We sell small camera toys under our own brand and have them made under contract. Customers want one that goes in a coat pocket, so we need a folding mini camera quadcopter.

1. **Volume and cost.** 200,000 a year. Aim for USD 9 ex works with one battery and without the handset.
2. **Carrying.** It folds by hand, propellers on, to fit a box of 95 x 75 x 35 mm.
3. **Mass.** No more than 60 g ready to fly.
4. **Flight.** 0.13 h (nearly 8 minutes) of hover on a charge, from a 3.7 V supply, drawing 12 W at most on average.
5. **Use.** Indoors and in calm, dry air, 5 to 35 °C. It sends a live forward view of VGA size or better to a phone, holds its height with the sticks released, and works out to 30 m.
6. **Direction.** The pilot can tell nose from tail at 10 m in a dim room.
7. **Knocks and fingers.** When it hits furniture, an arm gives way and is set back by hand. A blocked propeller stops all the motors within 0.5 s. A press on the craft stops them too.
8. **Battery.** The owner changes it in 10 s without tools and can't put it in wrongly. It charges outside the craft on our present USB lead, whose keyed plug has two 1 mm pins at 2.0 mm, takes a socket section of 5.4 x 3.2 mm, and is rated 9 A.
9. **Upkeep.** The owner can renew propellers. Leave a place for a clip-on guard, which we may sell later.
10. **Maker.** A contract toy moulder with a hand assembly line. Its moulds can have one side action at most. Wires must be soldered with the iron coming from above, not inside a half-closed body.

**Design reasoning**

## What 60 g and 12 W ask of the rotors

I budget 50 g. Four 2.85 g motors and an 11.5 g cell take 23 g of it. The rest is light mouldings and two boards, and may add up to 53 g, so I size for that.

Each rotor must then carry 13.3 g in hover. I choose a 55 mm propeller and estimate 24 g of thrust at 27,000 rpm and 1.1 mN m. Four give 96 g, or 1.8 times 53 g.

The motor is a 7 x 16 mm coreless type, 14,000 rpm/V and 0.65 ohm.

- **Full throttle:** 27,000/14,000 + 1.8 A x 0.65 = 3.1 V. That leaves 0.6 V of the 3.7 V for losses in the cell, leads and switches.
- **Hover:** 20,500 rpm and 1.1 A need 2.2 V, so four motors take 9.6 W. Boards and lamps add about 1.3 W.
- **Energy:** a 500 mAh cell holds 1.85 Wh. Even at 12 W, 0.13 h uses 1.56 Wh.

The propeller is pressed straight onto the 1 mm shaft. The motor's two bushes are the only rotor bearings, and thrust pushes the can up against the closed top of its pod.

## Fitting four rotors in a pocket

| Choice | Taken | Alternative | Why it loses |
|---|---|---|---|
| Fold | Vertical pivots, arms swing to the flanks | Arms hinge downward | From a pivot at z 15, arm and pod hang 26 mm. With the deck at z 27.6 that makes 38.6 mm, over the 35 mm limit |
| Battery | Under the flight board | End to end with it | 42 mm of board and 56 mm of pack make 98 mm, over the 95 mm limit |
| Drive | Brushed motors, one transistor each | Brushless motors | Each needs a three-phase driver, which works against USD 9 |
| Camera electronics | Own upright board behind the camera | On the flight board | About 0.8 W of heat would sit beside the barometer and inertial sensor |

The pivots are 58.2 mm apart along each flank. Two folded arms, each 21.3 mm to its rotor and 5.5 mm beyond it, use 53.6 mm. Open, the arms stand 36° from abeam, which puts neighbouring rotors about 82 mm apart and leaves 27 mm between discs. The front discs pass over the shoulders with at least 2 mm of height to spare.

Folded, the blades lie side by side, 15° off their arms. The whole is then about 83 x 68 x 28.5 mm.

## An arm that holds in flight and lets go in a crash

Each arm turns on a 3.0 mm post of the lower shell, in a 3.3 mm bore between two lugs. The pivot screw clamps the upper lug to the post and leaves the arm free.

The only steady torque about the pivot is the motor's reaction: 1.1 mN m, or 3.3 stalled. A tongue cut in the lower lug carries a ridge that springs into a notch under the arm.

- **Stiffness:** the tongue is 7 mm long to the ridge, 1.1 mm thick and about 2.5 mm wide there. A plain strip of that width gives 5 to 6 N/mm; the tongue widens toward its root, so it is stiffer.
- **Release:** the ridge must sink 0.6 mm, which takes at least 3 N. On 45° flanks at 3 mm radius that is at least 9 mN m before friction. With friction I expect 20 to 50 mN m, to be tested.
- **At the pod:** 20 to 50 mN m over 21.3 mm is 0.9 to 2.3 N, so a light knock in the folding direction folds the arm.

The open stop is a couple: a dog behind the pivot meets a wall in the upper lug, and the arm's flank lands on the body's cheek. This rigid stop must go, so that the detent alone holds the open arm and lets go both ways. How far the arm can then swing before blades meet or slack leads are pinched, and whether it stays steady in flight, is to be worked out.

## Wires past a moving hinge

Two 0.4 mm leads run from each motor under the arm. They wind round a 4.9 mm bush about the pivot bore, and folding takes up about 6 mm from a slack bow in the body. A silicone sleeve squeezed in a fork relieves the solder joints. All motor and lamp leads end on top of the flight board, and the upper shell carries no wire.

## A battery that goes in one way

The pack slides in from the tail through a closed tunnel onto the keyed plug, so no lead crosses its path. A tongue in its floor latches in the belly. Thumb ribs on the tongue and a lip on the lid let one pinch release and draw the pack. Two ribs stop the pack before it can load the plug.

Full throttle takes about 4 x 1.8 + 0.3 = 7.5 A. The controller still caps the motors at 9 A. With the boards that makes 9.3 A, which misses the connector's 9 A rating. The cap must come down to 8 A: the sum is then 8.3 A, which clears the 7.5 A above and keeps within the rating. On a fresh cell I estimate 11.4 A for a moment before the cap acts. That is over the 9 A rating and is left to the connector's 15 A peak; how long its maker allows that must be checked against the cap's delay.

## Stopping the motors

Each motor has its own current shunt, and a current above the trip level for 0.2 s stops all four. The level is still 3 A at any throttle. A motor blocked at hover voltage draws at most 2.2/0.65 = 3.4 A; its leads and switch bring that close to 3 A, so a fixed level of 3 A might not trip. The level must therefore follow the throttle, from 3 A at full throttle down: 2 A in hover lies between the 1.1 A of a free propeller and the 3 A of a blocked one. Below hover it must fall in step with the motor's voltage. At half the hover voltage that gives 1 A, where a blocked motor draws about 1.5 A and a free one less than 0.55 A. Levels below hover are to be tested, also for false stops. The power button resets the controller by wire, and resistors then pull the motor switches off even if the firmware hangs.

## Materials and tooling at 200,000 a year

| Pieces | Material | Process | What it asks of the shape |
|---|---|---|---|
| Lower shell | ABS | Injection moulding | Parted at the rim; one slide from the tail forms the battery tunnel |
| Upper shell, button | ABS | Injection moulding | Everything hangs from the deck along the draw |
| Arms, two hands | ABS | Injection moulding | Pod slots run out at top or bottom; the one slide is for the lead tunnel |
| Feet, camera housing and bezel, battery tray and lid | ABS | Injection moulding | No slides |
| Propellers, two hands | PP, which bends in a strike | Injection moulding | Edges 0.2 mm thick, so that they fill |
| Headlight lenses | Clear PC | Injection moulding | Drawn along the lamp's axis |
| Flight and video boards | FR4 | Etched, placed and reflowed | 0.8 mm thick |
| Barometer pad | Open-cell foam | Die cutting | Shields the port from propeller draught |

Walls are mostly 1.0 to 1.1 mm. Bought parts are the motors, cell, connectors, camera module, switch, barometer, 3 mm LEDs, sleeves and twelve screws of one size, 1.4 x 5 mm.

## Building it in the open lower shell

1. Push each motor up into its pod, thread its leads through the arm and a sleeve, and snap in the foot.
2. Build the camera and video board as one unit and drop it into the lower shell.
3. Screw down the flight board, plug in the video link, and glue in the lamps.
4. Drop the arms onto their posts, press the sleeves into their forks, and solder all leads from above.
5. Close the body with the upper shell and its button. Drive four pivot screws and four shell screws.
6. Press on the propellers and slide in the welded battery pack.

For service, eight screws open the body. A new motor also needs its foot snapped out and two joints soldered.

## Check against the brief

1. **Cost:** not costed, so USD 9 isn't shown; parts, moulding and assembly must be priced before release. Brushed motors, a fixed camera and one screw size serve it. The 200,000 a year is what the moulds are planned for.
2. **Folded size:** met, about 83 x 68 x 28.5 mm with propellers and battery, for a box of 95 x 75 x 35 mm.
3. **Mass:** met on estimate, 50 to 53 g of the 60 g allowed; to be weighed.
4. **Flight:** the supply is 3.7 V, met. Hover works out at about 11 W before losses in cell and wiring, close to the 12 W; power and time are to be tested.
5. **Use:** the 2-megapixel sensor exceeds VGA. Picture, height hold, 30 m range, heat at 35 °C and the cell's power at 5 °C are to be tested. Seven belly vents serve the video board. Nothing is sealed, so it is for dry use only.
6. **Direction:** two white headlights mark the nose; visibility at 10 m to be tested.
7. **Knocks and fingers:** missed in two cases: an arm doesn't fold under a blow from the side, and a propeller blocked well below hover throttle doesn't reach the fixed 3 A level. The open stop and the trip level must change as described. Otherwise detent release, the 0.5 s stop, its trip levels below hover and the button's stop are to be tested.
8. **Battery:** keyed at the plug and held by one latch, with no tools; met. The 10 s change is to be timed and the fit on your lead tried. The present cap's 9.3 A misses the connector's 9 A rating, until the cap is lowered to 8 A; the moment before the cap acts is left to its 15 A peak.
9. **Upkeep:** each pod has a guard seat, met. Propellers press on and pull off; the pull by hand is to be tested.
10. **Maker:** met. No mould has more than one slide, and all leads joined inside the body are soldered from above.

Weak spots, all open. The second must be designed out; whether the other three suit your customers is a question to you:

- The owner must turn the blades along the arms before folding. With all four arms in, the blades touch and set where the rear arms rest.
- A blow from the side drives an arm against its open stop instead of folding it. The dog's face is only about 2.7 mm².
- The battery's thumb ribs hang 1.4 mm above the floor, so it needs flat ground.
- Brushes wear, and replacing a motor is a bench job.

The model that follows still has the rigid open stop. That change must be made before release, and it alters the moulds. The 8 A cap and the trip level that follows the throttle must be in the controller by then too.

design.py (build123d, millimetres) builds the pieces and their assembly, and ends with product, the parts list, where each made piece names the folder of its shop programs. Its other words: bodies: what moves as one, the first standing still; joins: how the copies of a body hold; joints: a tree, each at 0 in the pose drawn; after: joints that move first; holds_by: the pair that keeps a setting, or hand, or load; stops: copies that meet at the end of a range; followers: pushed along until they touch; cables: drawn only; order: each copy with the way it comes from, and how far; show: about six seconds of the product at work; comes_out: pulls right out; limbs: a latch, tab or flap that bends as part of its piece; yearly: how many are made in a year; spec: the ratings, loads, sizes and flows of such a product; drives: what moves each axis; balances: it walks, flies, swims or balances. Part 1 of 2:

FILE: design.py
"""Folding mini camera quadcopter. The nose points to -y, the craft's left is +x, and z = 0 is the floor under its feet."""

import functools
import math

from build123d import *


# ---- Skeleton
PIVOT_X, PIVOT_Y = 23.7, 29.1
ARM_LENGTH, ARM_ANGLE = 21.3, 36  # pivot to rotor; from abeam, when open
FRONT_FOLD, REAR_FOLD = 130, 134  # where each arm meets the flank
REAR_STOWED, STOW_SKEW = 124, 15  # with all four folded, the blades lie side by side this far off their arms
BLADE_ANGLES = {"rear left": 129, "front right": 126, "front left": 53, "rear right": 53}

# ---- Body. Outlines are half plans of x, y and corner radius
WALL, DECK_WALL, CASE_WALL, DRAFT, RIB_DRAFT = 1.0, 1.1, 1.1, 1, 0.5
BELLY_Z, NOSE_Z, BELLY_CHAMFER, NOSE_CHAMFER = 2.5, 16.9, 0.5, 0.7
SPLIT_Z = 18  # the shells meet level with the underside of the upper lugs
FLOOR_Z = BELLY_Z + WALL
NOSE_Y, TAIL_Y, WAIST_X = -42.7, 36.9, 15.6
FORE = [(0, NOSE_Y, 80), (9.8, -42, 1.4), (16.5, -35.4, 1.8), (17.9, -30, 8), (18.3, -21, 40), (18.3, -10.2, 0)]
PANEL = [(13.9, -4.9, 1.4), (9.6, 25.2, 2.5), (0, 26.9, 30)]
HIP = [(11.3, 9, 0), (18.1, 15.8, 1.3), (14.7, 31.5, 1.4), (9.4, TAIL_Y, 1.4)]
CHIN = [(-26.5, BELLY_Z), (-33.4, NOSE_Z)]  # y, z
RIDGE_CROWN, DECK_CROWN = (3, 27.6, 400), (10, 27.15, 300)  # y and z of the arch's top, its radius
RIDGE_X, SHOULDER_SLOPE, SHOULDER_R = 10.8, 0.43, 1.2
DECK_EDGE, DECK_BANK = [(8.9, -46), (9.6, -35), (9.6, -9), (7.7, 29)], 0.6  # foot of the ridges in plan; their lean
BROW_Z, BROW_ANGLE = 22.8, 30  # the facet over each headlight
LEDGE_Z, LEDGE_SLOPE = 20, 0.37
RIM_Z, RIM_SLOPE, RIM_CHAMFER, BLEND_R = 28.2, 0.22, 0.5, 0.4  # the tail rim's two slopes meet at this height
TROUGH, TROUGH_Z, TROUGH_DRAFT = [(13.5, 5, 0), (12.8, 29, 0.5), (8.3, 33.2, 0.5)], 23.6, 8
TAIL_NOTCH_X, TAIL_NOTCH_Z, TAIL_NOTCH_LEAN = 7.3, 25.3, 45
RIM_WALL, RIM_CORE_Y = 0.9, (24.5, 31.2)  # the rim is hollow, except between these, where it is narrow
SEAM_WIDTH, SEAM_DEPTH = 0.5, 0.3
FRONT_SEAM, FRONT_SEAM_Z = [(0, -35.9), (10.7, -35.3), (19, -31)], 19.4
REAR_SEAM, REAR_SEAM_Z = [(0, -9), (11.7, -9.2), (15, -4.6)], 25.2
VENT_Y, VENT_PITCH, VENT_SIZE, VENT_COUNT = -21.2, 2.4, (1.3, 8), 7  # under the video board

# ---- Power button: a cap on a leaf that runs back under the deck
BUTTON_Y, BUTTON_R, BUTTON_SLIT, BUTTON_NECK = -3.9, 3.0, 0.6, 3.4
LEAF_Z, LEAF_T, LEAF_PIN_Y, LEAF_PIN_D, LEAF_EYE_D = 25.5, 1, 6.5, 1.6, 4
SYMBOL_R, SYMBOL_LINE, SYMBOL_DEPTH = 2.1, 0.4, 0.2
SWITCH_Y, STEM_D, STEM_GAP = -5.3, 2, 0.2
SWITCH_SIZE, SWITCH_HEIGHT, SWITCH_TRAVEL, PLUNGER_D = (4.2, 3.2, 1.4), 2.5, 0.15, 2.2  # PTS810

# ---- Fold hinge. About a pivot, x runs along the open arm and y toward its stop
LUG_R, LUG_ROOT, LUG_FLARE, LUG_TOP, LUG_CHAMFER, LUG_TAPER = 5.05, 13, 3.5, 21.2, 1.0, 12
SHELF_Z, SHELF_T = 12.3, 1.1  # the lower lug
CHEEK_END = 2.5  # of the wall between the lugs
POST_D, HUB_BORE, POST_SPIGOT, LUG_BOSS_D, LUG_WALL, PLAY, LEAD_IN = 3.0, 3.3, 0.8, 4.4, 0.9, 0.1, 0.3
DOG_R, DOG_HEIGHT, DOG_ANGLE, DOG_LEAN = (2.35, 3.75, 3.55), 2.1, 120, 8  # inside, foot and top of the dog that stops the open arm
LEAD_NOTCH_Y = 1.9  # the leads pass the hull between this and the cheek
DETENT_ANGLE, DETENT_FROM, DETENT_TO, DETENT_HEIGHT, DETENT_CREST, DETENT_PRELOAD = -95, 2.4, 3.7, 0.85, 0.2, 0.2
TONGUE_ROOT_X, TONGUE_SLIT = 18.3, (1.65, 2.25)  # the slit lies this far from the pivot

# ---- Screws for plastics, 1.4 mm
PILOT_D, CLEAR_D, RECESS_D, BOSS_D, SCREW_LENGTH = 1.1, 1.6, 3.0, 3.2, 5
PIVOT_SCREW_Z = POST_SPIGOT + SPLIT_Z + LUG_WALL
SCREW_X, SHELL_SCREW_Y, BOARD_SCREW_Y, TOWER_D = 14.3, (-11, 18.2), -18.2, 5.1  # the rear shell screws pass through the flight board
VIDEO_SCREW_X, VIDEO_SCREW_Z = 6.9, 15.8

# ---- Arm, pod and foot
ARM_WIDTH, ARM_CHAMFER = 7.6, 0.8
ARM_BOTTOM, ARM_TOP = SHELF_Z + 0.25, SPLIT_Z - 0.05  # the detent presses the arm up against the upper lug
ARM_SPLIT = ARM_TOP - DECK_WALL  # the mould parts here, level with the roof of the wire channel
CHANNEL_FROM, CHANNEL_WIDTH = 4.8, 5.4
HUB_SLOT_Z, HUB_SLOT_END = (13.6, 15.1), -0.9
BUSH_D, TUNNEL_WIDTH, TUNNEL_ANGLE = 4.9, 1.3, 25  # the wall round the bore, and the leads' tunnel past it
FRONT_FORK, REAR_FORK, FORK_Z = (15, -22.9, 90), (5.6, 23.4, 0), 19.3  # x, y and heading of the sleeve that relieves each motor's leads
FORK_WIDTH, FORK_SLIT, SLEEVE_D, SLEEVE_BORE, SLEEVE_LENGTH, LEAD_D = 3.6, 1.3, 1.8, 0.6, 2, 0.4  # the fork squeezes both walls and a lead, 1.6, to 1.3
PEG_X, PEG_D, PEG_Z = 13.6, 2.4, 8.8
POD_R, POD_BOTTOM, POD_TOP, POD_EDGE = 4.7, 3.4, 24.3, 0.3
POD_SLOT, UPPER_SLOT_Z, LOWER_SLOT_Z = 1.5, 18.2, 10.3
GUIDE_X, GUIDE_GAP, GUIDE_Z = 15.6, 1.7, 4.4  # the two ribs between which the leads rise
SEAT_R, SEAT_WIDTH, SEAT_Z = 5.5, 5.8, (13, 15.9, 17.3)  # for a clip-on guard
FOOT_D = 3.4
FOOT_BEAD, FOOT_BEAD_Z, FOOT_PLAY = 0.25, (4.2, 4.35, 4.6, 5.5), 0.03  # snaps into a groove of the pod

# ---- Coreless motor 716 and propeller
MOTOR_D, MOTOR_LENGTH, MOTOR_NOSE_D, SHAFT_D, SHAFT_OUT = 7, 16, 2.4, 1, 4.6
MOTOR_GRIP, CRUSH, SHAFT_GRIP = 0.06, 0.2, 0.03  # interference of the guide ribs, the crush ribs and the propeller
GUIDE_R, CRUSH_R, CRUSH_LENGTH = 0.6, 0.3, 1.8
MOTOR_Z = POD_TOP - WALL - MOTOR_LENGTH
PROP_R, PROP_Z, HUB_D, HUB_HEIGHT, HUB_VENT = 27.5, 24.8, 4, 3.7, 0.6
SHAFT_IN = MOTOR_Z + MOTOR_LENGTH + SHAFT_OUT - PROP_Z
BLADE_ROWS = [  # radius, width in plan, height, pitch angle, thickness
    (1.2, 2.6, 1.9, 29, 1.2), (2.5, 3.2, 1.8, 27.5, 1.15), (5, 4.3, 1.7, 24.5, 1.05), (8.5, 5.8, 1.7, 20.5, 0.95), (12.5, 6.9, 1.7, 16.5, 0.9), (16.5, 7.3, 1.8, 13.5, 0.9), (20, 6.8, 2, 11.5, 0.9),
    (23, 5.7, 2.1, 10, 0.85), (25.5, 3.9, 2.2, 9, 0.8), (26.9, 2.1, 2.3, 8.5, 0.55), (PROP_R, 0.6, 2.3, 8.5, 0.3)]
BLADE_CAMBER, BLADE_NOSE, BLADE_EDGE = 0.05, 0.3, 0.2  # camber and round nose as shares of the width; the land at both edges
BLADE_TAIL = 6  # the power by which the section tapers to its tail: late, so that the edge still fills

# ---- Headlights: 3 mm LEDs
LENS_WIDTH, LENS_Z, LENS_T, LENS_CORNER, LENS_TAPER = 7.3, (16.8, 21.9), 1.2, 1.0, 20
LENS_BEVEL, LENS_BOSS, LENS_LIP_Z = (0.6, 0.3), (3.2, 0.3), 15.8  # width and height; the lip under each lens
JAW_D, JAW_HEIGHT, LENS_PLAY = 5, 2.6, 0.04  # two jaws on the lens's back hold the LED; the play is for glue
LED_D, LED_FLANGE_D, LED_FLANGE_T, LED_LENGTH, LED_LEADS = 3, 3.8, 1, 5.16, 4
LAMP_Z = SPLIT_Z + LED_FLANGE_D / 2 + 0.05
LED_BACK = LENS_T + LED_LENGTH + PLAY  # from the lens's face to the back of the flange

# ---- Camera
CAMERA_Y, CAMERA_BACK, CAMERA_Z, CAMERA_WIDTH, BEZEL_DEPTH = -37.5, -26.6, 4.6, 18.2, 2.3
FACE_WIDTH, FACE_Z, FACE_R, FACE_PROUD = 15.8, (5.8, 15), 1.0, 0.3
EYE_Z, EYE_D, EYE_PROUD = 9.8, 3.5, 1.0
MODULE_SIZE, MODULE_T, BARREL_D = 8, 3, 5.5
MODULE_SEAT = BEZEL_DEPTH + CASE_WALL
HOOK_X, HOOK_REACH, CAMERA_RIB_Y = 3, 2.2, -33

# ---- Boards
BOARD_T, BOARD_Z = 0.8, 17.2
BOARD = [(15.4, -21, 1), (16.2, -18.6, 1), (16.2, -16.3, 1), (12.3, -14.3, 1), (12.3, 13.2, 1), (16.2, 16.3, 1), (16.2, 18.6, 1), (15.4, 21, 1)]  # an ear for each screw
BOARD_TOP = BOARD_Z + BOARD_T
VIDEO_Y, VIDEO_Z, VIDEO_WIDTH, VIDEO_HEIGHT = -24.3, 4.2, 25, 17.5
BARO_AT, BARO_SIZE, FOAM_SIZE, FOAM_R = (8.6, 0.6), (2.5, 2, 0.95), (4, 4, 3), 0.5
FRONT_MOTOR_PADS, REAR_MOTOR_PADS, LAMP_PADS = [(10.9, -19.6), (9, -19.6)], [(10.9, 19.6), (9, 19.6)], [(6.4, -19.6), (4.5, -19.6)]  # plus, minus
LINK_Y, LINK_SOCKET, LINK_PLUG, LINK_DEPTH, LINK_PITCH = -13.5, (6, 4.2, 2.9), (5, 5, 1.9), 3, 1  # JST SH, four ways; the y of its mouth
LINK_GRIP = 0.04  # the socket pinches the plug's width by this
ANTENNA_AT = (-3, 14.1)  # on the flight board
VIDEO_LINK_AT, VIDEO_LINK_PITCH, VIDEO_ANTENNA_AT, FLEX_AT = (0, 16.1), 1.6, (-10.9, 16.1), (0, 4)  # on the video board

# ---- Battery pack round a 802035 cell, and its bay
CELL_SIZE, CELL_Y = (20, 35, 8), -11.5
PACK_HALF, PACK_FRONT, PACK_TAIL, PACK_Z, TRAY_TOP, PACK_CHAMFER = 11.4, -15.8, TAIL_Y + 3.5, FLOOR_Z + PLAY, 13.2, 0.6
PACK_TOP, BAY_HALF = TRAY_TOP + CASE_WALL, PACK_HALF + 2 * PLAY
BAY_TOP, BAY_ROOF_Y, BAY_FLARE = PACK_TOP + 2 * PLAY, 20, 0.6  # the bay is a closed tunnel from here to the tail
BAY_RIB_Y, BAY_STOP_X = (-2, 8), 9.5
KEEPER_X, KEEPER_Y, KEEPER_RAMP = 9.6, (-12.5, -10.5, -7), 1.2  # two ramped hooks hold the pack's nose down
LATCH_Y, LATCH_WIDTH, LATCH_SLIT = (23, 38.4), 12, 0.8  # root and tip
BARB_X, BARB_Y, BARB_RAMP, LATCH_BARB, LATCH_GAP, LATCH_SWING = (4.1, 5.6), 34.2, 3.6, 1.0, 0.3, 5.5
THUMB_RIB_Y, THUMB_WIDTH, THUMB_Z, PULL_LIP = (32, 34.5, 37), 7, 1.4, (14, 2.2)

# ---- Battery connector of the BT2.0 pattern: two 1 mm pins, keyed by two bevelled corners
PLUG_Y, PLUG_PITCH, PLUG_PIN, PLUG_HOLE, PLUG_BACK, SHROUD_T = -19.3, 2, 1, 1.2, -20.7, 1
SOCKET_SIZE, SOCKET_KEY, SOCKET_OUT, SOCKET_FLANGE = (5.4, 3.2), 0.9, 3, 1
CONTACT_Z = TRAY_TOP - SOCKET_SIZE[1] / 2 - 0.05

UP = Vector(0, 0, 1)
ON_BASE = (Align.CENTER, Align.CENTER, Align.MIN)


# ======== Drawing aids
def tan(degrees):
    return math.tan(math.radians(degrees))


def both_sides(half):
    """The whole outline of a half plan."""
    return [*half, *[(-p[0], *p[1:]) for p in reversed(half) if p[0]]]


def plan(outline, z, inset=0.0):
    """A level face, inset from an anticlockwise outline of x, y and corner radius."""
    points, moved, radii = [Vector(x, y, z) for x, y, _ in outline], [], []
    for k, (*_, radius) in enumerate(outline):
        before, after = (points[k] - points[k - 1]).normalized(), (points[(k + 1) % len(points)] - points[k]).normalized()
        moved.append(points[k] + UP.cross(before + after) * (inset / (1 + before.dot(after))))
        radii.append(radius and max(radius - math.copysign(1, before.cross(after).Z) * inset, 0.4))
    face = Face(Wire.make_polygon(moved))
    for corner, radius in zip(moved, radii):
        if radius:
            face = face.fillet_2d(radius, [face.vertices().sort_by_distance(corner)[0]])
    return face


def oblong(x0, x1, y0, y1, z, radius=0):
    return plan([(x0, y0, radius), (x1, y0, radius), (x1, y1, radius), (x0, y1, radius)], z)


def profile(plane, points):
    return Face(Wire.make_polygon([plane.from_local_coords(p) for p in points]))


def drafted(face, height, angle=DRAFT):
    """A level face drawn up or down by height; it narrows by the angle as it goes."""
    way = UP * math.copysign(1, height)
    solid = Solid.extrude(face, way * abs(height))
    return solid.draft([f for f in solid.faces() if abs(f.normal_at().Z) < 0.01], Plane(face.center(), z_dir=way), angle)


def rib(x0, x1, y0, y1, tip, root):
    """A rib of that plan at its tip, which thickens toward its root."""
    return drafted(oblong(x0, x1, y0, y1, tip), root - tip, -RIB_DRAFT)


def boss(d, tip, root):
    """A round boss or core on the z axis, d across at its tip."""
    return Solid.make_cone(d / 2, d / 2 + abs(root - tip) * tan(RIB_DRAFT), abs(root - tip), Plane((0, 0, tip), z_dir=(0, 0, root - tip)))


def pin(d, z0, z1):
    return Solid.make_cylinder(d / 2, z1 - z0, Plane.XY.offset(z0))


def pilot(mouth, way, depth=SCREW_LENGTH + 0.5):
    """The cored hole in which a screw forms its thread; way is 1 if it leads up."""
    return boss(PILOT_D - 0.05, mouth + way * depth, mouth)


def funnel(d, mouth, way, size=LEAD_IN):
    """The lead-in of a hole d across on the z axis; way is 1 if the hole leads up."""
    return Solid.make_cone(d / 2 + size, d / 2 - 0.1, size + 0.1, Plane((0, 0, mouth), z_dir=(0, 0, way)))


def pair(*shapes):
    """Features of the left side, and their mirror images."""
    return [*shapes, *(s.mirror(Plane.YZ) for s in shapes)]


def corners(shape, angle=ARM_ANGLE):
    """A feature drawn about one pivot, at the rear left, rear right, front left and front right."""
    rear = pair(shape.moved(Location((PIVOT_X, PIVOT_Y), angle)))
    return rear + [s.mirror(Plane.XZ) for s in rear]


def spots(x, ys):
    return [(side * x, y) for y in ys for side in (1, -1)]


# ======== The body's form
def crowned(section, crown):
    """A section of x and height, swept along the arch of the back."""
    y, z, radius = crown
    axis = Axis((0, y, z - radius), (1, 0, 0))
    return Solid.revolve(profile(Plane.XZ.offset(-y), [(x, z + h) for x, h in section]).rotate(axis, -6), 18, axis)


def deck_height(y):
    top_y, top_z, radius = DECK_CROWN
    return top_z - (y - top_y) ** 2 / (2 * radius)


def gable(top, slope):
    """All that lies under a roof along y."""
    return Solid.extrude(profile(Plane.XZ.offset(50), [(-20, 0), (20, 0), (20, top - 20 * slope), (0, top), (-20, top - 20 * slope)]), Vector(0, 100, 0))


def lamp_place(side=1):
    """The middle of a headlight's facet: x along the wall, y into the body."""
    a, b = Vector(FORE[1][:2]), Vector(FORE[2][:2])
    return Location((side * (a.X + b.X) / 2, (a.Y + b.Y) / 2), side * math.degrees(math.atan2(b.Y - a.Y, b.X - a.X)))


def lug_plan(z, inset=0.0):
    r = LUG_R - inset
    x, y = r * math.sin(math.radians(LUG_FLARE)), r * math.cos(math.radians(LUG_FLARE))
    root = y + (LUG_ROOT + x) * tan(LUG_FLARE)
    with BuildSketch(Plane.XY.offset(z)) as outline:
        with BuildLine():
            Polyline((x, y), (-LUG_ROOT, root), (-LUG_ROOT, -root), (x, -y))
            ThreePointArc((x, -y), (r, 0), (x, y))
        make_face()
    return outline.sketch.face()


def hull_outline():
    (x0, y0, _), (x1, y1, _), (x2, y2, _) = FORE[-1], PANEL[0], HIP[0]
    waist = [(WAIST_X, y0 + (y1 - y0) * (x0 - WAIST_X) / (x0 - x1), 0), (WAIST_X, y2 + WAIST_X - x2, 0)]
    return both_sides(FORE + waist + HIP[1:])


@functools.cache
def deck(inset=0.0, sink=0.0):
    """Nose, shoulders and top panel; inset and sunk, the room under them."""
    wide, drop = 20, sink * math.hypot(1, SHOULDER_SLOPE)
    ridge, eave = RIDGE_X - (drop - sink) / SHOULDER_SLOPE, -drop - (wide - RIDGE_X) * SHOULDER_SLOPE
    with BuildPart() as body:
        add(drafted(plan(both_sides(FORE + PANEL), SPLIT_Z, inset), 12))
        add(crowned(both_sides([(wide, -14), (wide, eave), (ridge, -sink)]), RIDGE_CROWN), mode=Mode.INTERSECT)
        if not inset:
            fillet([body.edges().sort_by_distance((x, -16, 24))[0] for x in (FORE[-1][0], -FORE[-1][0])], SHOULDER_R)
        with BuildPart(mode=Mode.SUBTRACT):  # the deck lies sunk between two ridges
            add(crowned(both_sides([(wide, -sink), (wide, 8)]), DECK_CROWN))
            banks = [Wire.make_polygon(both_sides([(x + 0.6 * sink + h * DECK_BANK, y, deck_height(y) + h) for h in (-2, 4)])) for x, y in DECK_EDGE]
            add(Solid.make_loft(banks, ruled=True), mode=Mode.INTERSECT)
        for side in (1, -1):
            split(bisect_by=Plane(lamp_place(side) * Pos(0, 0, BROW_Z) * Rot(BROW_ANGLE, 0, 0)).offset(-sink), keep=Keep.BOTTOM)
        if not inset:  # the nose, the ridges' crests and the panel's sides are blended
            near = [(0, NOSE_Y, BROW_Z), *[(x, y, RIDGE_CROWN[1]) for x, y in spots(RIDGE_X - 1, [-21]) + spots(RIDGE_X + 2, [5])]]
            fillet([body.edges().sort_by_distance(point)[0] for point in near], BLEND_R)
    return body.part


def ledge(inset=0.0):
    """The low step along the waist, where the folded pods lie."""
    return drafted(plan(both_sides([(WAIST_X, -12, 0), (WAIST_X, 18, 0)]), SPLIT_Z, inset), 9) & gable(LEDGE_Z + WAIST_X * LEDGE_SLOPE - inset * math.hypot(1, LEDGE_SLOPE), LEDGE_SLOPE)


@functools.cache
def upper_skin():
    with BuildPart() as back:
        add(deck())
        for line, z in ((FRONT_SEAM, FRONT_SEAM_Z), (REAR_SEAM, REAR_SEAM_Z)):  # panel lines
            across = [(-x, y) for x, y in line[:0:-1]] + line
            strip = [(x, y - SEAM_WIDTH / 2, 0) for x, y in across] + [(x, y + SEAM_WIDTH / 2, 0) for x, y in across[::-1]]
            add(drafted(plan(strip, z), 9, -RIB_DRAFT) - deck(SEAM_DEPTH, SEAM_DEPTH), mode=Mode.SUBTRACT)
    with BuildPart() as skin:
        add(drafted(plan(both_sides(HIP), SPLIT_Z), 12))  # hips and tail, with the rim round their trough
        add(gable(RIM_Z, RIM_SLOPE), mode=Mode.INTERSECT)
        chamfer([e for e in skin.edges() if e.bounding_box().min.Z > SPLIT_Z + 1 and e.center().Y > HIP[0][1] + 1 and abs(e.center().X) > 1], RIM_CHAMFER)
        add(drafted(plan(both_sides(TROUGH), TROUGH_Z), 5, -TROUGH_DRAFT), mode=Mode.SUBTRACT)
        add(drafted(oblong(-TAIL_NOTCH_X, TAIL_NOTCH_X, 30, 40, TAIL_NOTCH_Z), 3, -TAIL_NOTCH_LEAN), mode=Mode.SUBTRACT)
        step = ledge()
        add(step.fillet(BLEND_R, [step.edges().sort_by_distance((x, 0, LEDGE_Z))[0] for x in (WAIST_X, -WAIST_X)]))
        add(back.part)
        front, rear = (drafted(lug_plan(SPLIT_Z), LUG_TOP - SPLIT_Z, angle) for angle in (DRAFT, LUG_TAPER))
        add(corners(front.chamfer(LUG_CHAMFER, None, front.edges().group_by(Axis.Z)[-1]))[2:])
        add(corners(rear.fillet(BLEND_R, rear.edges().group_by(Axis.Z)[-1]))[:2])
    return skin.part


@functools.cache
def upper_room():
    with BuildPart() as room:
        add(drafted(plan(both_sides(HIP), SPLIT_Z, WALL), 12))
        add(gable(RIM_Z - DECK_WALL, RIM_SLOPE), mode=Mode.INTERSECT)
        with BuildPart(mode=Mode.SUBTRACT):  # the trough's floor and walls, and the rim where it is too narrow to core
            floor = TROUGH_Z - WALL
            add(drafted(plan(both_sides(TROUGH), floor, -RIM_WALL), 7, -TROUGH_DRAFT))
            add(drafted(oblong(-TAIL_NOTCH_X - 0.4, TAIL_NOTCH_X + 0.4, 30, 40, TAIL_NOTCH_Z - WALL), 4, -TAIL_NOTCH_LEAN))
            add(rib(-20, 20, *RIM_CORE_Y, floor, RIM_Z) + rib(-20, 20, 0, HIP[1][1] - 1.5, floor, RIM_Z))
            with Locations(*spots(SCREW_X, SHELL_SCREW_Y[1:])):
                add(boss(BOSS_D - 0.1, floor, RIM_Z))
        add(deck(WALL, DECK_WALL))
        add(ledge(WALL))
    return room.part


def chin_cut(inset=0.0):
    """All that lies before the chin and under the nose."""
    (y0, z0), (y1, z1) = CHIN
    slope, back = (y1 - y0) / (z1 - z0), inset * math.hypot(1, (y1 - y0) / (z1 - z0))
    top = SPLIT_Z + 1 if inset else z1
    return Solid.extrude(profile(Plane.YZ.offset(-25), [(y0 + back - slope, z0 - 1), (y0 + back + slope * (top - z0), top), (-50, top), (-50, z0 - 1)]), Vector(50, 0, 0))


@functools.cache
def lower_skin():
    with BuildPart() as skin:
        add(drafted(plan(hull_outline(), SPLIT_Z), BELLY_Z - SPLIT_Z))
        chamfer(skin.edges().group_by(Axis.Z)[0], BELLY_CHAMFER)
        add(chin_cut(), mode=Mode.SUBTRACT)
        chamfer(skin.edges().sort_by_distance((0, NOSE_Y, NOSE_Z))[0], NOSE_CHAMFER)
        add(corners(drafted(lug_plan(SPLIT_Z), SHELF_Z - SHELF_T - SPLIT_Z, RIB_DRAFT)))
        half = LENS_WIDTH / 2 + 0.6
        lip = profile(Plane.XZ.offset(0.1), both_sides([(half, SPLIT_Z), (half - 0.1, NOSE_Z + 0.3), (half - 1.5, LENS_LIP_Z)]))
        with Locations(lamp_place(1), lamp_place(-1)):  # a lip under each headlight
            add(Solid.extrude(lip, Vector(0, LENS_T + WALL + 0.1, 0)))
    return skin.part


@functools.cache
def lower_room():
    """The tub round the bay's tunnel, the pockets over the lower lugs, each with a notch for the leads, and the camera's opening."""
    flank, half = ARM_WIDTH / 2, CAMERA_WIDTH / 2 + PLAY
    pocket = [(-13, -6.2, 0), (8, -6.2, 0), (8, 7, 0), (CHEEK_END, 7, 0), (CHEEK_END, flank - 0.05, 0), (1.2, flank - 0.05, 0), (-0.5, flank + 0.15, 0), (-13, 4.8, 0)]
    wall = drafted(plan(hull_outline(), SHELF_Z - 1, 0.14), SPLIT_Z - SHELF_Z + 2, RIB_DRAFT).cut(*corners(rib(-10.3, 0, LEAD_NOTCH_Y, 6, SHELF_Z - 2, SPLIT_Z + 2)))
    with BuildPart() as room:
        add(drafted(plan(hull_outline(), SPLIT_Z, WALL), FLOOR_Z - SPLIT_Z))
        add([chin_cut(WALL), rib(-BAY_HALF - WALL, BAY_HALF + WALL, BAY_ROOF_Y, TAIL_Y + 2, BAY_TOP + CASE_WALL, BELLY_Z)], mode=Mode.SUBTRACT)
        add([gap - wall for gap in corners(drafted(plan(pocket, SHELF_Z), SPLIT_Z - SHELF_Z, -DRAFT))])
        add(rib(-half, half, CAMERA_Y - 0.05, -26, CAMERA_Z, SPLIT_Z))
        for width, proud in ((FACE_WIDTH, FACE_PROUD), (EYE_D, EYE_PROUD)):  # the camera's face and eye pass straight down
            add(rib(-width / 2 - PLAY, width / 2 + PLAY, CAMERA_Y - proud - PLAY, CAMERA_Y + 1, NOSE_Z, SPLIT_Z))
    return room.part


def bay_tunnel():
    """What the pack slides through under the tail. Its mouth flares at the sides and the top."""
    start, side_y = BAY_ROOF_Y - 0.3, 33.2
    rows = [(start, 0, 0), (side_y, 0, 0), (side_y + 1, BAY_FLARE, 0), (TAIL_Y - 1, BAY_FLARE, 0), (TAIL_Y + 0.1, BAY_FLARE, BAY_FLARE), (TAIL_Y + 15, BAY_FLARE, BAY_FLARE)]
    sections = []
    for y, wider, higher in rows:
        lean = (y - start) * tan(RIB_DRAFT)
        sections.append(Wire.make_polygon(both_sides([(BAY_HALF + lean + wider, y, FLOOR_Z - lean), (BAY_HALF + lean + wider, y, BAY_TOP + lean + higher)])))
    return Solid.make_loft(sections, ruled=True)


def keeper_windows():
    """Through the belly, up to the ramped underside of each hook over the pack's nose."""
    front, knee, rear = KEEPER_Y
    ramp = profile(Plane.YZ, [(front - 1, 0), (rear + 1, 0), (rear + 1, BAY_TOP + KEEPER_RAMP), (rear, BAY_TOP + KEEPER_RAMP), (knee, BAY_TOP), (front - 1, BAY_TOP)])
    return pair(rib(KEEPER_X - PLAY, BAY_HALF, front - PLAY, rear + PLAY, BAY_TOP + KEEPER_RAMP + 0.5, BELLY_Z - 1) & Solid.extrude(ramp, Vector(20, 0, 0)))


def detent(beyond=0.0, wider=0.0):
    """The ridge that lies across the way of a folding arm, along +x; lengthened and lowered, the notch for it."""
    crest, top = (DETENT_CREST + wider) / 2, SHELF_Z + DETENT_HEIGHT
    base = crest + DETENT_HEIGHT
    ridge = profile(Plane.YZ.offset(DETENT_FROM - beyond / 3), [(-base, SHELF_Z), (base, SHELF_Z), (crest, top), (-crest, top)])
    return Solid.extrude(ridge, Vector(DETENT_TO - DETENT_FROM + beyond * 4 / 3, 0, 0))


def lens_outline(z, wider=0.0, taller=0.0):
    half, (low, high) = LENS_WIDTH / 2 + wider, (LENS_Z[0] - LAMP_Z - taller, LENS_Z[1] - LAMP_Z + taller)
    return profile(Plane.XY.offset(z), both_sides([(half - LENS_CORNER, low), (half + 0.1, low + LENS_CORNER), (half, high - LENS_CORNER), (half - LENS_CORNER, high)]))


def lens_form(grow=0.0):
    """A headlight lens along +z from its face: wider at the back, so that it can't fall out of its window."""
    with BuildPart() as lens:
        for z in (-6 * grow, LENS_T + grow):
            add(lens_outline(z, grow + z * tan(LENS_TAPER), grow))
        loft(ruled=True)
    return lens.part


def lamp_axis(side):
    """A headlight's face: z into the body, y up."""
    return lamp_place(side) * Pos(0, 0.03, LAMP_Z) * Rot(90, 180, 0)


def lens_windows(grow=PLAY):
    return [lens_form(grow).moved(lamp_axis(side)) for side in (1, -1)]


def button_hole():
    """A ring shows round the cap, except behind it."""
    with BuildPart() as hole:
        with BuildSketch(Plane((0, BUTTON_Y, deck_height(BUTTON_Y) - 2))):
            Circle(BUTTON_R + BUTTON_SLIT)
            Rectangle(BUTTON_NECK, 5, align=(Align.CENTER, Align.MIN), mode=Mode.SUBTRACT)
            Circle(BUTTON_R + 2.5 * PLAY)
        extrude(amount=3)
    return hole.part


def screw_wells():
    """The shell screws' wells, and the cores under the flight board's two bosses."""
    wells = [boss(RECESS_D, BOARD_Z - WALL, BELLY_Z - 1).moved(Location(at)) for at in spots(SCREW_X, SHELL_SCREW_Y)]
    return wells + [boss(CLEAR_D, BOARD_Z - SCREW_LENGTH - 1.5, BELLY_Z - 1).moved(Location(at)) for at in spots(SCREW_X, [BOARD_SCREW_Y])]


def stop_face():
    """Where the dog of the open arm meets the upper lug, behind the pivot. Its lean leads the shell in."""
    return Plane((0, 0, ARM_TOP), x_dir=(1, 0, 0), z_dir=(0, 1, -tan(DOG_LEAN)))


# ======== Body pieces
def fork(at, root):
    """Stands in the lower shell and squeezes the sleeve round a motor's leads"""
    top, half = FORK_Z + SLEEVE_D, FORK_SLIT / 2
    with BuildPart() as prongs:
        add(rib(-0.45, 0.45, -FORK_WIDTH / 2, FORK_WIDTH / 2, top, root))
        with BuildSketch(Plane.YZ):
            with Locations((0, top)):
                SlotOverall(3 * SLEEVE_D - 0.2, FORK_SLIT, rotation=90)
            Polygon(*both_sides([(half - 0.1, top - 1), (half + 0.5, top)]), align=None)
        extrude(amount=1, both=True, mode=Mode.SUBTRACT)
    return pair(prongs.part.moved(Location(at[:2], at[2])))


def make_upper_shell():
    roof, (front_y, rear_y) = RIDGE_CROWN[1], SHELL_SCREW_Y
    with BuildPart() as fittings:  # all that hangs from the deck
        with Locations((0, LEAF_PIN_Y)):  # seat and pin for the button's leaf
            add([boss(LEAF_EYE_D - 0.6, LEAF_Z, roof), pin(LEAF_PIN_D, LEAF_Z - LEAF_T - 0.5, LEAF_Z)])
        add(pair(boss(BOSS_D, BOARD_Z, roof).moved(Location((SCREW_X, front_y), 180))))
        add(rib(-HOOK_X - 0.6, HOOK_X + 0.6, CAMERA_RIB_Y - 0.55, CAMERA_RIB_Y + 0.55, SPLIT_Z + CASE_WALL + 0.1, roof))  # holds the camera down
        for x, y, heading in (FRONT_FORK, REAR_FORK):  # these shut the forks over the sleeves
            add(pair(rib(-SLEEVE_LENGTH / 2, SLEEVE_LENGTH / 2, -0.55, 0.55, FORK_Z + SLEEVE_D / 2 + 2 * PLAY, roof).moved(Location((x, y), heading))))
        add(deck(WALL / 2, DECK_WALL / 2) + Solid.make_box(60, 100, 10, Plane((-30, -50, SPLIT_Z - 9))), mode=Mode.INTERSECT)
    with BuildPart() as stop:  # a wall from the boss to the lug's side takes the dog's thrust end on
        add(rib(-DOG_R[1] - 0.05, -LUG_BOSS_D / 2 + 0.15, -LUG_R - 1, 1, SPLIT_Z - 1, LUG_TOP))
        split(bisect_by=stop_face().offset(-0.01), keep=Keep.BOTTOM)
    with BuildPart() as coring:  # the lugs are hollow round their bosses
        add(corners(drafted(lug_plan(SPLIT_Z, LUG_WALL), LUG_TOP - WALL - SPLIT_Z, LUG_TAPER).cut(boss(LUG_BOSS_D, SPLIT_Z - 1, LUG_TOP), stop.part)))
        add(drafted(plan(hull_outline(), SPLIT_Z), 4, -DRAFT), mode=Mode.SUBTRACT)
    with BuildPart() as shell:
        add(upper_skin())
        add([upper_room(), coring.part], mode=Mode.SUBTRACT)
        add(fittings.part)
        add(pair(boss(BOSS_D, BOARD_TOP, TROUGH_Z - WALL / 2).moved(Location((SCREW_X, rear_y), 180))))
        add([button_hole(), *lens_windows()], mode=Mode.SUBTRACT)
        for y, mouth, depth in ((front_y, BOARD_Z, 7), (rear_y, BOARD_TOP, 5.6)):  # cored up to the roof
            with Locations(*spots(SCREW_X, [y])):
                add([pilot(mouth, 1, depth), funnel(PILOT_D, mouth, 1)], mode=Mode.SUBTRACT)
        with Locations(*[(x, y, LUG_TOP) for x, y in spots(PIVOT_X, (PIVOT_Y, -PIVOT_Y))]):
            CounterBoreHole(CLEAR_D / 2, RECESS_D / 2, LUG_TOP - PIVOT_SCREW_Z, LUG_TOP - SPLIT_Z)
        with Locations(*spots(PIVOT_X, (PIVOT_Y, -PIVOT_Y))):
            add([pin(POST_D + 1.5 * PLAY, SPLIT_Z, SPLIT_Z + POST_SPIGOT), funnel(POST_D + PLAY, SPLIT_Z, 1, 0.2)], mode=Mode.SUBTRACT)
    return shell.part


def make_lower_shell():
    bed = FLOOR_Z - WALL / 2
    post = boss(POST_D, SPLIT_Z + POST_SPIGOT, SHELF_Z)
    post = post.chamfer(LEAD_IN, None, post.edges().group_by(Axis.Z)[-1]) - pilot(SPLIT_Z + POST_SPIGOT, -1)
    with BuildPart() as shell:
        add(lower_skin())
        add([lower_room(), bay_tunnel()], mode=Mode.SUBTRACT)
        # Each lower lug carries a post, and a springy tongue with the detent
        add(corners(post) + corners(detent(), ARM_ANGLE + DETENT_ANGLE))
        add(corners(Solid.extrude(oblong(TONGUE_ROOT_X - PIVOT_X, 2 * LUG_R, -TONGUE_SLIT[1], -TONGUE_SLIT[0], SHELF_Z - 2), UP * 3), 0), mode=Mode.SUBTRACT)
        # Screw towers and bosses, on which the flight board lies, and the hooks over the pack's nose
        with Locations(*spots(SCREW_X, SHELL_SCREW_Y)):
            add(boss(TOWER_D, BOARD_Z, bed))
            add(pin(CLEAR_D, bed, BOARD_Z), mode=Mode.SUBTRACT)
        add(pair(rib(SCREW_X + 1, FORE[-1][0] - 0.8, BOARD_SCREW_Y - 0.4, BOARD_SCREW_Y + 0.4, SHELF_Z - 1, bed)))
        with Locations(*spots(SCREW_X, [BOARD_SCREW_Y])):
            add(boss(BOSS_D, BOARD_Z, bed))
            add([pilot(BOARD_Z, -1), funnel(PILOT_D, BOARD_Z, -1)], mode=Mode.SUBTRACT)
        add(pair(rib(KEEPER_X, BAY_HALF + 0.9, KEEPER_Y[0], KEEPER_Y[2], BAY_TOP + KEEPER_RAMP + 0.6, bed)))
        add(screw_wells() + keeper_windows(), mode=Mode.SUBTRACT)
        add(fork(FRONT_FORK, bed) + fork(REAR_FORK, BAY_TOP + CASE_WALL / 2))
        add(pair(rib(FRONT_FORK[0] + 1, FORE[-1][0] - 0.8, FRONT_FORK[1] - 0.4, FRONT_FORK[1] + 0.4, SPLIT_Z - PLAY, bed)))  # ties the fork to the wall
        # Bay ribs, and taller ribs whose tips locate the upper shell
        for y in BAY_RIB_Y:
            add(pair(rib(BAY_HALF + 0.05, WAIST_X - 0.8, y - 0.45, y + 0.45, 10, bed)))
            add(pair(rib(WAIST_X - WALL - 1.4, WAIST_X - WALL - 0.1, y + 2.2, y + 3, SPLIT_Z + 0.7, bed)))
        add(pair(rib(BAY_STOP_X - 0.45, BAY_STOP_X + 0.45, PACK_FRONT - 3.6, PACK_FRONT, FLOOR_Z + 2.8, bed)))  # stops the pack short of the plug
        add(rib(-CAMERA_WIDTH / 2 + 1, CAMERA_WIDTH / 2 - 1, CAMERA_BACK + PLAY, CAMERA_BACK + PLAY + 0.9, CAMERA_Z + 0.9, bed))  # the camera's back stop
        # A seat for each headlight lens, and a rib behind each of its ends
        add(lens_windows(LENS_PLAY), mode=Mode.SUBTRACT)
        with Locations(lamp_place(1), lamp_place(-1)):
            add(pair(rib(JAW_D / 2 + 0.2, JAW_D / 2 + 1.1, LENS_T + PLAY, LENS_T + 2, LENS_Z[1] - LENS_CORNER, SPLIT_Z - 0.3)))
        # Vents, and the latch's window with a notch for the thumb
        with BuildSketch(Plane.XY.offset(BELLY_Z)):
            with Locations((0, VENT_Y)), GridLocations(VENT_PITCH, 0, VENT_COUNT, 1):
                SlotOverall(VENT_SIZE[1], VENT_SIZE[0], rotation=90)
            with Locations((0, BARB_Y + LATCH_GAP)):
                RectangleRounded(2 * (BARB_X[1] + 0.7), BARB_RAMP + 3, 0.4, align=(Align.CENTER, Align.MAX))
            neck = BARB_X[0] - 0.2
            Polygon(*both_sides([(neck, BARB_Y), (neck, TAIL_Y - BAY_FLARE), (neck + BAY_FLARE, TAIL_Y)]), align=None)
        extrude(amount=WALL, mode=Mode.SUBTRACT)
    return shell.part


def make_power_button():
    with BuildPart() as symbol:
        with BuildSketch(Plane((0, BUTTON_Y, deck_height(BUTTON_Y) - 1))):
            Circle(SYMBOL_R + SYMBOL_LINE / 2)
            Circle(SYMBOL_R - SYMBOL_LINE / 2, mode=Mode.SUBTRACT)
            Rectangle(SYMBOL_R, 4, align=(Align.CENTER, Align.MIN), mode=Mode.SUBTRACT)
            Rectangle(SYMBOL_LINE, SYMBOL_R + 0.5, align=(Align.CENTER, Align.MIN))
        extrude(amount=2)
        add(crowned(both_sides([(5, -3), (5, -SYMBOL_DEPTH)]), DECK_CROWN), mode=Mode.SUBTRACT)
    with BuildPart() as button:
        with Locations((0, BUTTON_Y)):
            add(pin(2 * BUTTON_R, LEAF_Z - LEAF_T, RIDGE_CROWN[1]))
        add([crowned(both_sides([(5, 0), (5, 3)]), DECK_CROWN), symbol.part], mode=Mode.SUBTRACT)
        with BuildSketch(Plane.XY.offset(LEAF_Z)):
            with Locations((0, LEAF_PIN_Y)):
                Circle(LEAF_EYE_D / 2)
                Rectangle(BUTTON_NECK, LEAF_PIN_Y - BUTTON_Y, align=(Align.CENTER, Align.MAX))
                Circle((LEAF_PIN_D + 1.5 * PLAY) / 2, mode=Mode.SUBTRACT)
        extrude(amount=-LEAF_T)
        with Locations((0, SWITCH_Y)):
            add(boss(STEM_D, BOARD_TOP + SWITCH_HEIGHT + STEM_GAP, LEAF_Z))
    return button.part


def make_lens():
    (inset, proud), (dome_d, dome), seat = LENS_BEVEL, LENS_BOSS, LED_BACK - LED_FLANGE_T
    with BuildPart() as jaws:  # the LED's flange seats on their ends
        add(boss(JAW_D, seat, LENS_T))
        add(rib(-JAW_D, JAW_D, -JAW_HEIGHT / 2, JAW_HEIGHT / 2, seat, LENS_T), mode=Mode.INTERSECT)
        add(boss(LED_D + LENS_PLAY, LENS_T, seat), mode=Mode.SUBTRACT)
    with BuildPart() as lens:
        add(lens_form())
        loft([lens_outline(0), lens_outline(-proud, -inset, -inset)], ruled=True)
        with BuildSketch(Plane.XZ):  # a low dome on the LED's axis
            with BuildLine():
                Polyline((dome_d / 2, -proud), (0, -proud), (0, -proud - dome))
                TangentArc((0, -proud - dome), (dome_d / 2, -proud), tangent=(1, 0))
            make_face()
        revolve(axis=Axis.Z)
        add(jaws.part)
    return lens.part


# ======== Camera. Its pieces are drawn along +z from the face, with y up from the lens
def camera_plan(half, low, high, depth, radius):
    return oblong(-half, half, low - EYE_Z, high - EYE_Z, depth, radius)


def camera_room():
    back = CAMERA_BACK - CAMERA_Y
    with BuildPart() as room:
        add(drafted(camera_plan(CAMERA_WIDTH / 2 - CASE_WALL, CAMERA_Z + CASE_WALL, SPLIT_Z - CASE_WALL, back, 0.4), MODULE_SEAT - back, RIB_DRAFT))
        add(drafted(camera_plan(FACE_WIDTH / 2 - CASE_WALL, FACE_Z[0] + CASE_WALL, FACE_Z[1] - CASE_WALL, MODULE_SEAT, 0.4), -BEZEL_DEPTH))
    return room.part


def make_camera_housing():
    back, top, cheek = CAMERA_BACK - CAMERA_Y, SPLIT_Z - EYE_Z, MODULE_SIZE / 2 + 1.5 * PLAY
    with BuildPart() as housing:
        add(drafted(camera_plan(CAMERA_WIDTH / 2, CAMERA_Z, SPLIT_Z, back, 0.5), BEZEL_DEPTH - back, RIB_DRAFT))
        extrude(camera_plan(FACE_WIDTH / 2, *FACE_Z, -FACE_PROUD, FACE_R), FACE_PROUD + BEZEL_DEPTH)
        # Two hooks rest on the nose's floor
        add(pair(drafted(oblong(HOOK_X - 0.7, HOOK_X + 0.7, top - 0.4, top + CASE_WALL + 0.08, back), BEZEL_DEPTH - back, RIB_DRAFT)))
        add(pair(drafted(oblong(HOOK_X - 0.6, HOOK_X + 0.6, top, top + CASE_WALL, BEZEL_DEPTH), -BEZEL_DEPTH - HOOK_REACH, RIB_DRAFT)))
        cheeks = pair(rib(cheek, cheek + CASE_WALL, -MODULE_SIZE, MODULE_SIZE / 4, MODULE_SEAT + MODULE_T, 0))  # the module's pocket
        add(camera_room().cut(*cheeks), mode=Mode.SUBTRACT)
        add(pin(EYE_D, -FACE_PROUD, CASE_WALL), mode=Mode.SUBTRACT)
        with Locations(*spots(VIDEO_SCREW_X, [VIDEO_SCREW_Z - EYE_Z])):  # two bosses carry the video board
            board = VIDEO_Y - CAMERA_Y
            add(boss(BOSS_D, board, MODULE_SEAT - 0.2))
            add([pilot(board, -1, board - MODULE_SEAT - 1), funnel(PILOT_D, board, -1)], mode=Mode.SUBTRACT)
    return housing.part


def make_camera_bezel():
    with BuildPart() as bezel:
        extrude(camera_plan(CAMERA_WIDTH / 2, CAMERA_Z, SPLIT_Z - 0.02, 0, 0.7), BEZEL_DEPTH)
        chamfer(bezel.edges().group_by(Axis.Z)[0], 0.2)
        extrude(camera_plan(FACE_WIDTH / 2 + PLAY, FACE_Z[0] - PLAY, FACE_Z[1] + PLAY, 0, FACE_R), BEZEL_DEPTH, mode=Mode.SUBTRACT)
    return bezel.part


def make_camera_module():
    with BuildPart() as module:
        with Locations((0, 0, MODULE_SEAT)):
            Box(MODULE_SIZE, MODULE_SIZE, MODULE_T, align=ON_BASE)
        add(pin(BARREL_D, CASE_WALL + 0.1, MODULE_SEAT))
    return module.part


def make_camera_eye():
    with BuildPart() as eye:
        add(pin(EYE_D - 3 * PLAY, -EYE_PROUD, CASE_WALL + 0.1))
        fillet(eye.edges().group_by(Axis.Z)[0], 0.9)
    return eye.part


# ======== Arm, about its pivot
def pod_slots(tip, root):
    """Three slots round the pod, round at the tip."""
    slot = rib(MOTOR_D / 2 - 0.25, SEAT_R + 1, -POD_SLOT / 2, POD_SLOT / 2, tip, root)
    slot = slot.fillet(0.5, slot.edges().filter_by(Axis.X).filter_by(lambda e: abs(e.center().Z - tip) < 0.01))
    return [slot.moved(Location((ARM_LENGTH, 0), angle)) for angle in (0, 120, 240)]


def hub_slot():
    """The way of the leads: a tunnel from the channel, outside the wall of the bore, and a groove round that wall, on which they wind as the arm folds."""
    (low, high), r, tip, far = HUB_SLOT_Z, BUSH_D / 2, CHANNEL_FROM + 0.5, -25
    lean = (tip - far) * tan(RIB_DRAFT)
    wedge = Solid.extrude(profile(Plane.XZ.offset(15), [(far, low - lean), (tip, low), (tip, high), (far, high + lean)]), Vector(0, 30, 0))
    with BuildPart() as slot:
        with BuildSketch():  # along the tunnel
            mouth, end = [Vector(p).rotate(Axis.Z, TUNNEL_ANGLE) for p in ((CHEEK_END - 0.3, 3.1), (CHEEK_END - 0.3, 6))], [Vector(p).rotate(Axis.Z, TUNNEL_ANGLE) for p in ((HUB_SLOT_END + 1, -4.5), (HUB_SLOT_END, -3.3), (HUB_SLOT_END, -2.2))]
            Polygon((far, -8), *end, (0, 0), (0, r - 0.01), (tip, r + 0.06), (tip, r + TUNNEL_WIDTH - 0.06), *mouth, (far, 9), align=None)
            Circle(r, mode=Mode.SUBTRACT)
        extrude(amount=ARM_TOP)
        add(wedge, mode=Mode.INTERSECT)
    return slot.part.rotate(Axis.Z, -TUNNEL_ANGLE)


def foot_bead(play=0.0):
    """The groove in the pod's mouth; with play, the bead that snaps into it. Its underside is steep, and backs the motor while a propeller is pressed on."""
    shoulder, low, high, top = FOOT_BEAD_Z
    r = MOTOR_D / 2 + (POD_TOP - WALL - shoulder) * tan(RIB_DRAFT) - play
    under = shoulder - 0.1 * (low - shoulder) / FOOT_BEAD
    return Solid.revolve(profile(Plane.XZ, [(0, under), (r - 0.1, under), (r + FOOT_BEAD, low), (r + FOOT_BEAD, high), (r - 0.1, top), (0, top)]), 360, Axis.Z)


def motor_bore():
    """Drafted, with three straight ribs that guide the can and three short ones that it crushes"""
    with BuildPart() as bore:
        add(boss(MOTOR_D, POD_TOP - WALL, POD_BOTTOM))
        for tight, r, z, angle in ((MOTOR_GRIP, GUIDE_R, MOTOR_Z + 1, 60), (CRUSH, CRUSH_R, POD_TOP - WALL - CRUSH_LENGTH, 85)):
            with Locations((0, 0, z)), PolarLocations((MOTOR_D - tight) / 2 + r, 3, angle):
                Cylinder(r, MOTOR_LENGTH, align=ON_BASE, mode=Mode.SUBTRACT)
        add(foot_bead())
    return bore.part.moved(Location((ARM_LENGTH, 0)))


def make_arm_a():
    """Rear left and front right: it folds clockwise."""
    half = ARM_WIDTH / 2
    with BuildSketch(Plane.XY.offset(ARM_SPLIT)) as beam:
        Circle(half)
        Rectangle(ARM_LENGTH, ARM_WIDTH, align=(Align.MIN, Align.CENTER))
    with BuildPart() as pod:
        with BuildSketch(Plane.XZ) as section:
            Polygon((0, POD_BOTTOM), (POD_R - (ARM_SPLIT - POD_BOTTOM) * tan(RIB_DRAFT), POD_BOTTOM), (POD_R, ARM_SPLIT), (POD_R - (POD_TOP - ARM_SPLIT) * tan(RIB_DRAFT), POD_TOP), (0, POD_TOP), align=None)
            fillet(section.vertices().filter_by(lambda v: v.X > 1 and abs(v.Y - ARM_SPLIT) > 1), POD_EDGE)
        revolve(axis=Axis.Z)
    with BuildPart() as seat:  # an upturned U on the pod's outer side
        low, bar, top = SEAT_Z
        revolve(profile(Plane.XZ, [(POD_R - 0.5, low), (POD_R + 0.4, low), (SEAT_R - 0.05, bar), (SEAT_R, ARM_SPLIT), (SEAT_R - 0.3, top), (POD_R - 0.5, top)]), Axis.Z)
        sides = oblong(1, SEAT_R + 1, -SEAT_WIDTH / 2, SEAT_WIDTH / 2, ARM_SPLIT)
        add(drafted(sides, 1) + drafted(sides, -5), mode=Mode.INTERSECT)
        add(rib(1, SEAT_R + 1, WALL - SEAT_WIDTH / 2, SEAT_WIDTH / 2 - WALL, bar, low - 1), mode=Mode.SUBTRACT)
    with BuildPart() as dog:  # the open stop: the dog behind the pivot and the flank on the cheek before it make a couple
        inside, foot, top = DOG_R
        root = ARM_TOP - ARM_CHAMFER - 0.1
        section = profile(Plane.XZ, [(inside, root), (foot, root), (foot, ARM_TOP), (top, ARM_TOP + DOG_HEIGHT), (inside + 0.03, ARM_TOP + DOG_HEIGHT)])
        revolve(section.rotate(Axis.Z, 180 - DOG_ANGLE), Axis.Z, DOG_ANGLE + 10)
        split(bisect_by=stop_face(), keep=Keep.TOP)
    with BuildPart() as arm:
        add(drafted(beam.sketch.face(), ARM_TOP - ARM_SPLIT))
        chamfer(arm.edges().group_by(Axis.Z)[-1], ARM_CHAMFER)
        add(drafted(beam.sketch.face(), ARM_BOTTOM - ARM_SPLIT))
        add(dog.part)
        add(rib(CHANNEL_FROM, ARM_LENGTH, -CHANNEL_WIDTH / 2, CHANNEL_WIDTH / 2, ARM_SPLIT, ARM_BOTTOM), mode=Mode.SUBTRACT)
        with Locations((ARM_LENGTH, 0)):
            add([pod.part, seat.part])
        for side in (1, -1):
            y0, y1 = sorted((side * GUIDE_GAP / 2, side * (GUIDE_GAP / 2 + 0.9)))
            add(rib(GUIDE_X, ARM_LENGTH - 3, y0, y1, GUIDE_Z, ARM_SPLIT + 0.5))
        with Locations((PEG_X, 0)):
            add(boss(PEG_D, PEG_Z, ARM_SPLIT + 0.5))
        fillet(arm.edges().filter_by(GeomType.CIRCLE).filter_by(lambda e: abs(e.center().Z - PEG_Z) < 0.01), 0.5)
        add([motor_bore(), hub_slot(), pin(HUB_BORE, ARM_BOTTOM, ARM_TOP), funnel(HUB_BORE, ARM_BOTTOM, 1)], mode=Mode.SUBTRACT)
        add(pod_slots(UPPER_SLOT_Z, POD_TOP + 1) + pod_slots(LOWER_SLOT_Z, POD_BOTTOM - 1), mode=Mode.SUBTRACT)
        add(rib(GUIDE_X - 1, ARM_LENGTH, -POD_SLOT / 2 + 0.05, POD_SLOT / 2 - 0.05, MOTOR_Z + 1, POD_BOTTOM - 1), mode=Mode.SUBTRACT)  # lets the leads out
        with Locations((ARM_LENGTH, 0)):
            add(pin(MOTOR_NOSE_D + 0.4, ARM_SPLIT, POD_TOP), mode=Mode.SUBTRACT)
        for first, last in ((0, 0), (REAR_STOWED, REAR_FOLD)):  # a notch for open, and a wider one for folded
            notch = detent(0.6, math.radians(last - first) * DETENT_TO)
            add(notch.moved(Location((0, 0, -DETENT_PRELOAD), DETENT_ANGLE + (first + last) / 2)), mode=Mode.SUBTRACT)
    return arm.part


def make_arm_b():
    """Front left and rear right: it folds anticlockwise."""
    return mirror(make_arm_a(), Plane.XZ)

def make_foot():
    """Snaps into the pod and backs the motor."""
    r, floor, widest = MOTOR_D / 2 + MOTOR_LENGTH * tan(RIB_DRAFT) - FOOT_PLAY, POD_BOTTOM + DECK_WALL, FOOT_BEAD_Z[1]
    with BuildPart() as foot:
        add(boss(FOOT_D, 0, POD_BOTTOM))
        fillet(foot.edges().group_by(Axis.Z)[0], 1.2)
        add([boss(2 * r, MOTOR_Z, widest), boss(2 * r, POD_BOTTOM, widest)])
        chamfer(foot.edges().group_by(Axis.Z)[-1], LEAD_IN)
        add(foot_bead(FOOT_PLAY))
        add([boss(2 * (r - DECK_WALL), floor, MOTOR_Z), boss(FOOT_D - 2 * WALL, DECK_WALL, floor)], mode=Mode.SUBTRACT)
        for angle in (0, 120, 180, 240):
            add(rib(1, r + 1, -0.9, 0.9, floor, MOTOR_Z).rotate(Axis.Z, angle), mode=Mode.SUBTRACT)
        add(Solid.extrude(oblong(-POD_R + 0.2, -r + 0.3, -0.65, 0.65, POD_BOTTOM), UP * DECK_WALL))  # a key in the leads' slot
    return foot.part


# ======== Drive
def make_motor():
    """Can, brush cap, bushes and the magnet on its sleeve, about the rotor axis from the cap's face."""
    r, bush, top = MOTOR_D / 2, SHAFT_D / 2 + 0.02, MOTOR_LENGTH
    with BuildPart() as motor:
        revolve(profile(Plane.XZ, [(0, 0), (r - 0.2, 0), (r, 0.2), (r, top - 0.3), (r - 0.3, top), (MOTOR_NOSE_D / 2, top), (MOTOR_NOSE_D / 2, top + 0.6), (bush, top + 0.6), (bush, top - 1.5), (0.8, top - 1.5),
                                   (0.8, 6), (bush, 6), (bush, 4.5), (2.3, 4.5), (2.3, top - 1), (r - 0.4, top - 1), (r - 0.4, 1.5), (0, 1.5)]), Axis.Z)
    return motor.part


def make_motor_rotor():
    """Shaft, commutator and the coreless coil."""
    r, top = SHAFT_D / 2, MOTOR_LENGTH + SHAFT_OUT
    with BuildPart() as rotor:
        revolve(profile(Plane.XZ, [(0, 1.55), (0.8, 1.55), (0.8, 3.4), (2.9, 3.4), (2.9, MOTOR_LENGTH - 1.6), (2.5, MOTOR_LENGTH - 1.6), (2.5, 4.2), (0.9, 4.2), (0.9, 4.45), (r, 4.45), (r, top - 0.15), (r - 0.15, top), (0, top)]), Axis.Z)
    return rotor.part


def blade_point(row, share, lift):
    """A point of a blade's section, at that share of its width behind the leading edge: lift is 1 on its back, -1 on its face and 0 on the camber line."""
    radius, width, height, pitch, thick = row
    y = width * (0.5 - share)
    swell = lift and (BLADE_EDGE + (thick - BLADE_EDGE) * math.sqrt(1 - max(1 - share / BLADE_NOSE, 0) ** 2) * (1 - share ** BLADE_TAIL)) / 2
    return Vector(radius, y, height + y * tan(pitch) + BLADE_CAMBER * width * (4 * share * (1 - share) - 0.5) + lift * swell)


def make_propeller_a():
    """Turns anticlockwise, seen from above."""
    sections, steps = [], [k / 6 for k in range(7)]
    for row in BLADE_ROWS:
        back, face = ([blade_point(row, t * t * (1.5 - t / 2), lift) for t in steps] for lift in (1, -1))
        sections.append(Wire([Edge.make_spline(back, parameters=steps), Edge.make_line(back[-1], face[-1]), Edge.make_spline(face, parameters=steps), Edge.make_line(face[0], back[0])]))
    blade = Solid.make_loft(sections)
    with BuildPart() as propeller:
        Cylinder(HUB_D / 2, HUB_HEIGHT, align=ON_BASE)
        chamfer(propeller.edges().filter_by(GeomType.CIRCLE), 0.25)
        with PolarLocations(0, 2):
            add(blade)
        with Locations(Plane.XY.rotated((180, 0, 0))):
            CounterSinkHole((SHAFT_D - SHAFT_GRIP) / 2, SHAFT_D / 2 + 0.2, SHAFT_IN)  # its floor stops on the shaft's end
            Hole(HUB_VENT / 2)
    return propeller.part


def make_propeller_b():
    """Turns clockwise."""
    return mirror(make_propeller_a(), Plane.XZ)


# ======== Battery pack
def pack_outline():
    return both_sides([(PACK_HALF, PACK_FRONT, 1.4), (PACK_HALF, TAIL_Y, 1.4), (PACK_HALF - (PACK_TAIL - TAIL_Y), PACK_TAIL, 1.4)])


def socket_outline(y, grow=0.0):
    """The connector's keyed section, about the line of its contacts."""
    half, high = (size / 2 + grow for size in SOCKET_SIZE)
    key = SOCKET_KEY + grow * 0.6
    return profile(Plane.XZ.offset(-y), both_sides([(half - key, -high), (half, key - high), (half, high)]))


def tray_room():
    """The tub, and a notch in its front wall that takes the socket one way up only."""
    with BuildPart() as room:
        add(drafted(plan(pack_outline(), TRAY_TOP, CASE_WALL), PACK_Z + CASE_WALL - TRAY_TOP, RIB_DRAFT))
        with Locations((0, 0, CONTACT_Z)):
            add(Solid.extrude(socket_outline(PACK_FRONT - 1, PLAY), Vector(0, CASE_WALL + 1.5, 0)))
    return room.part
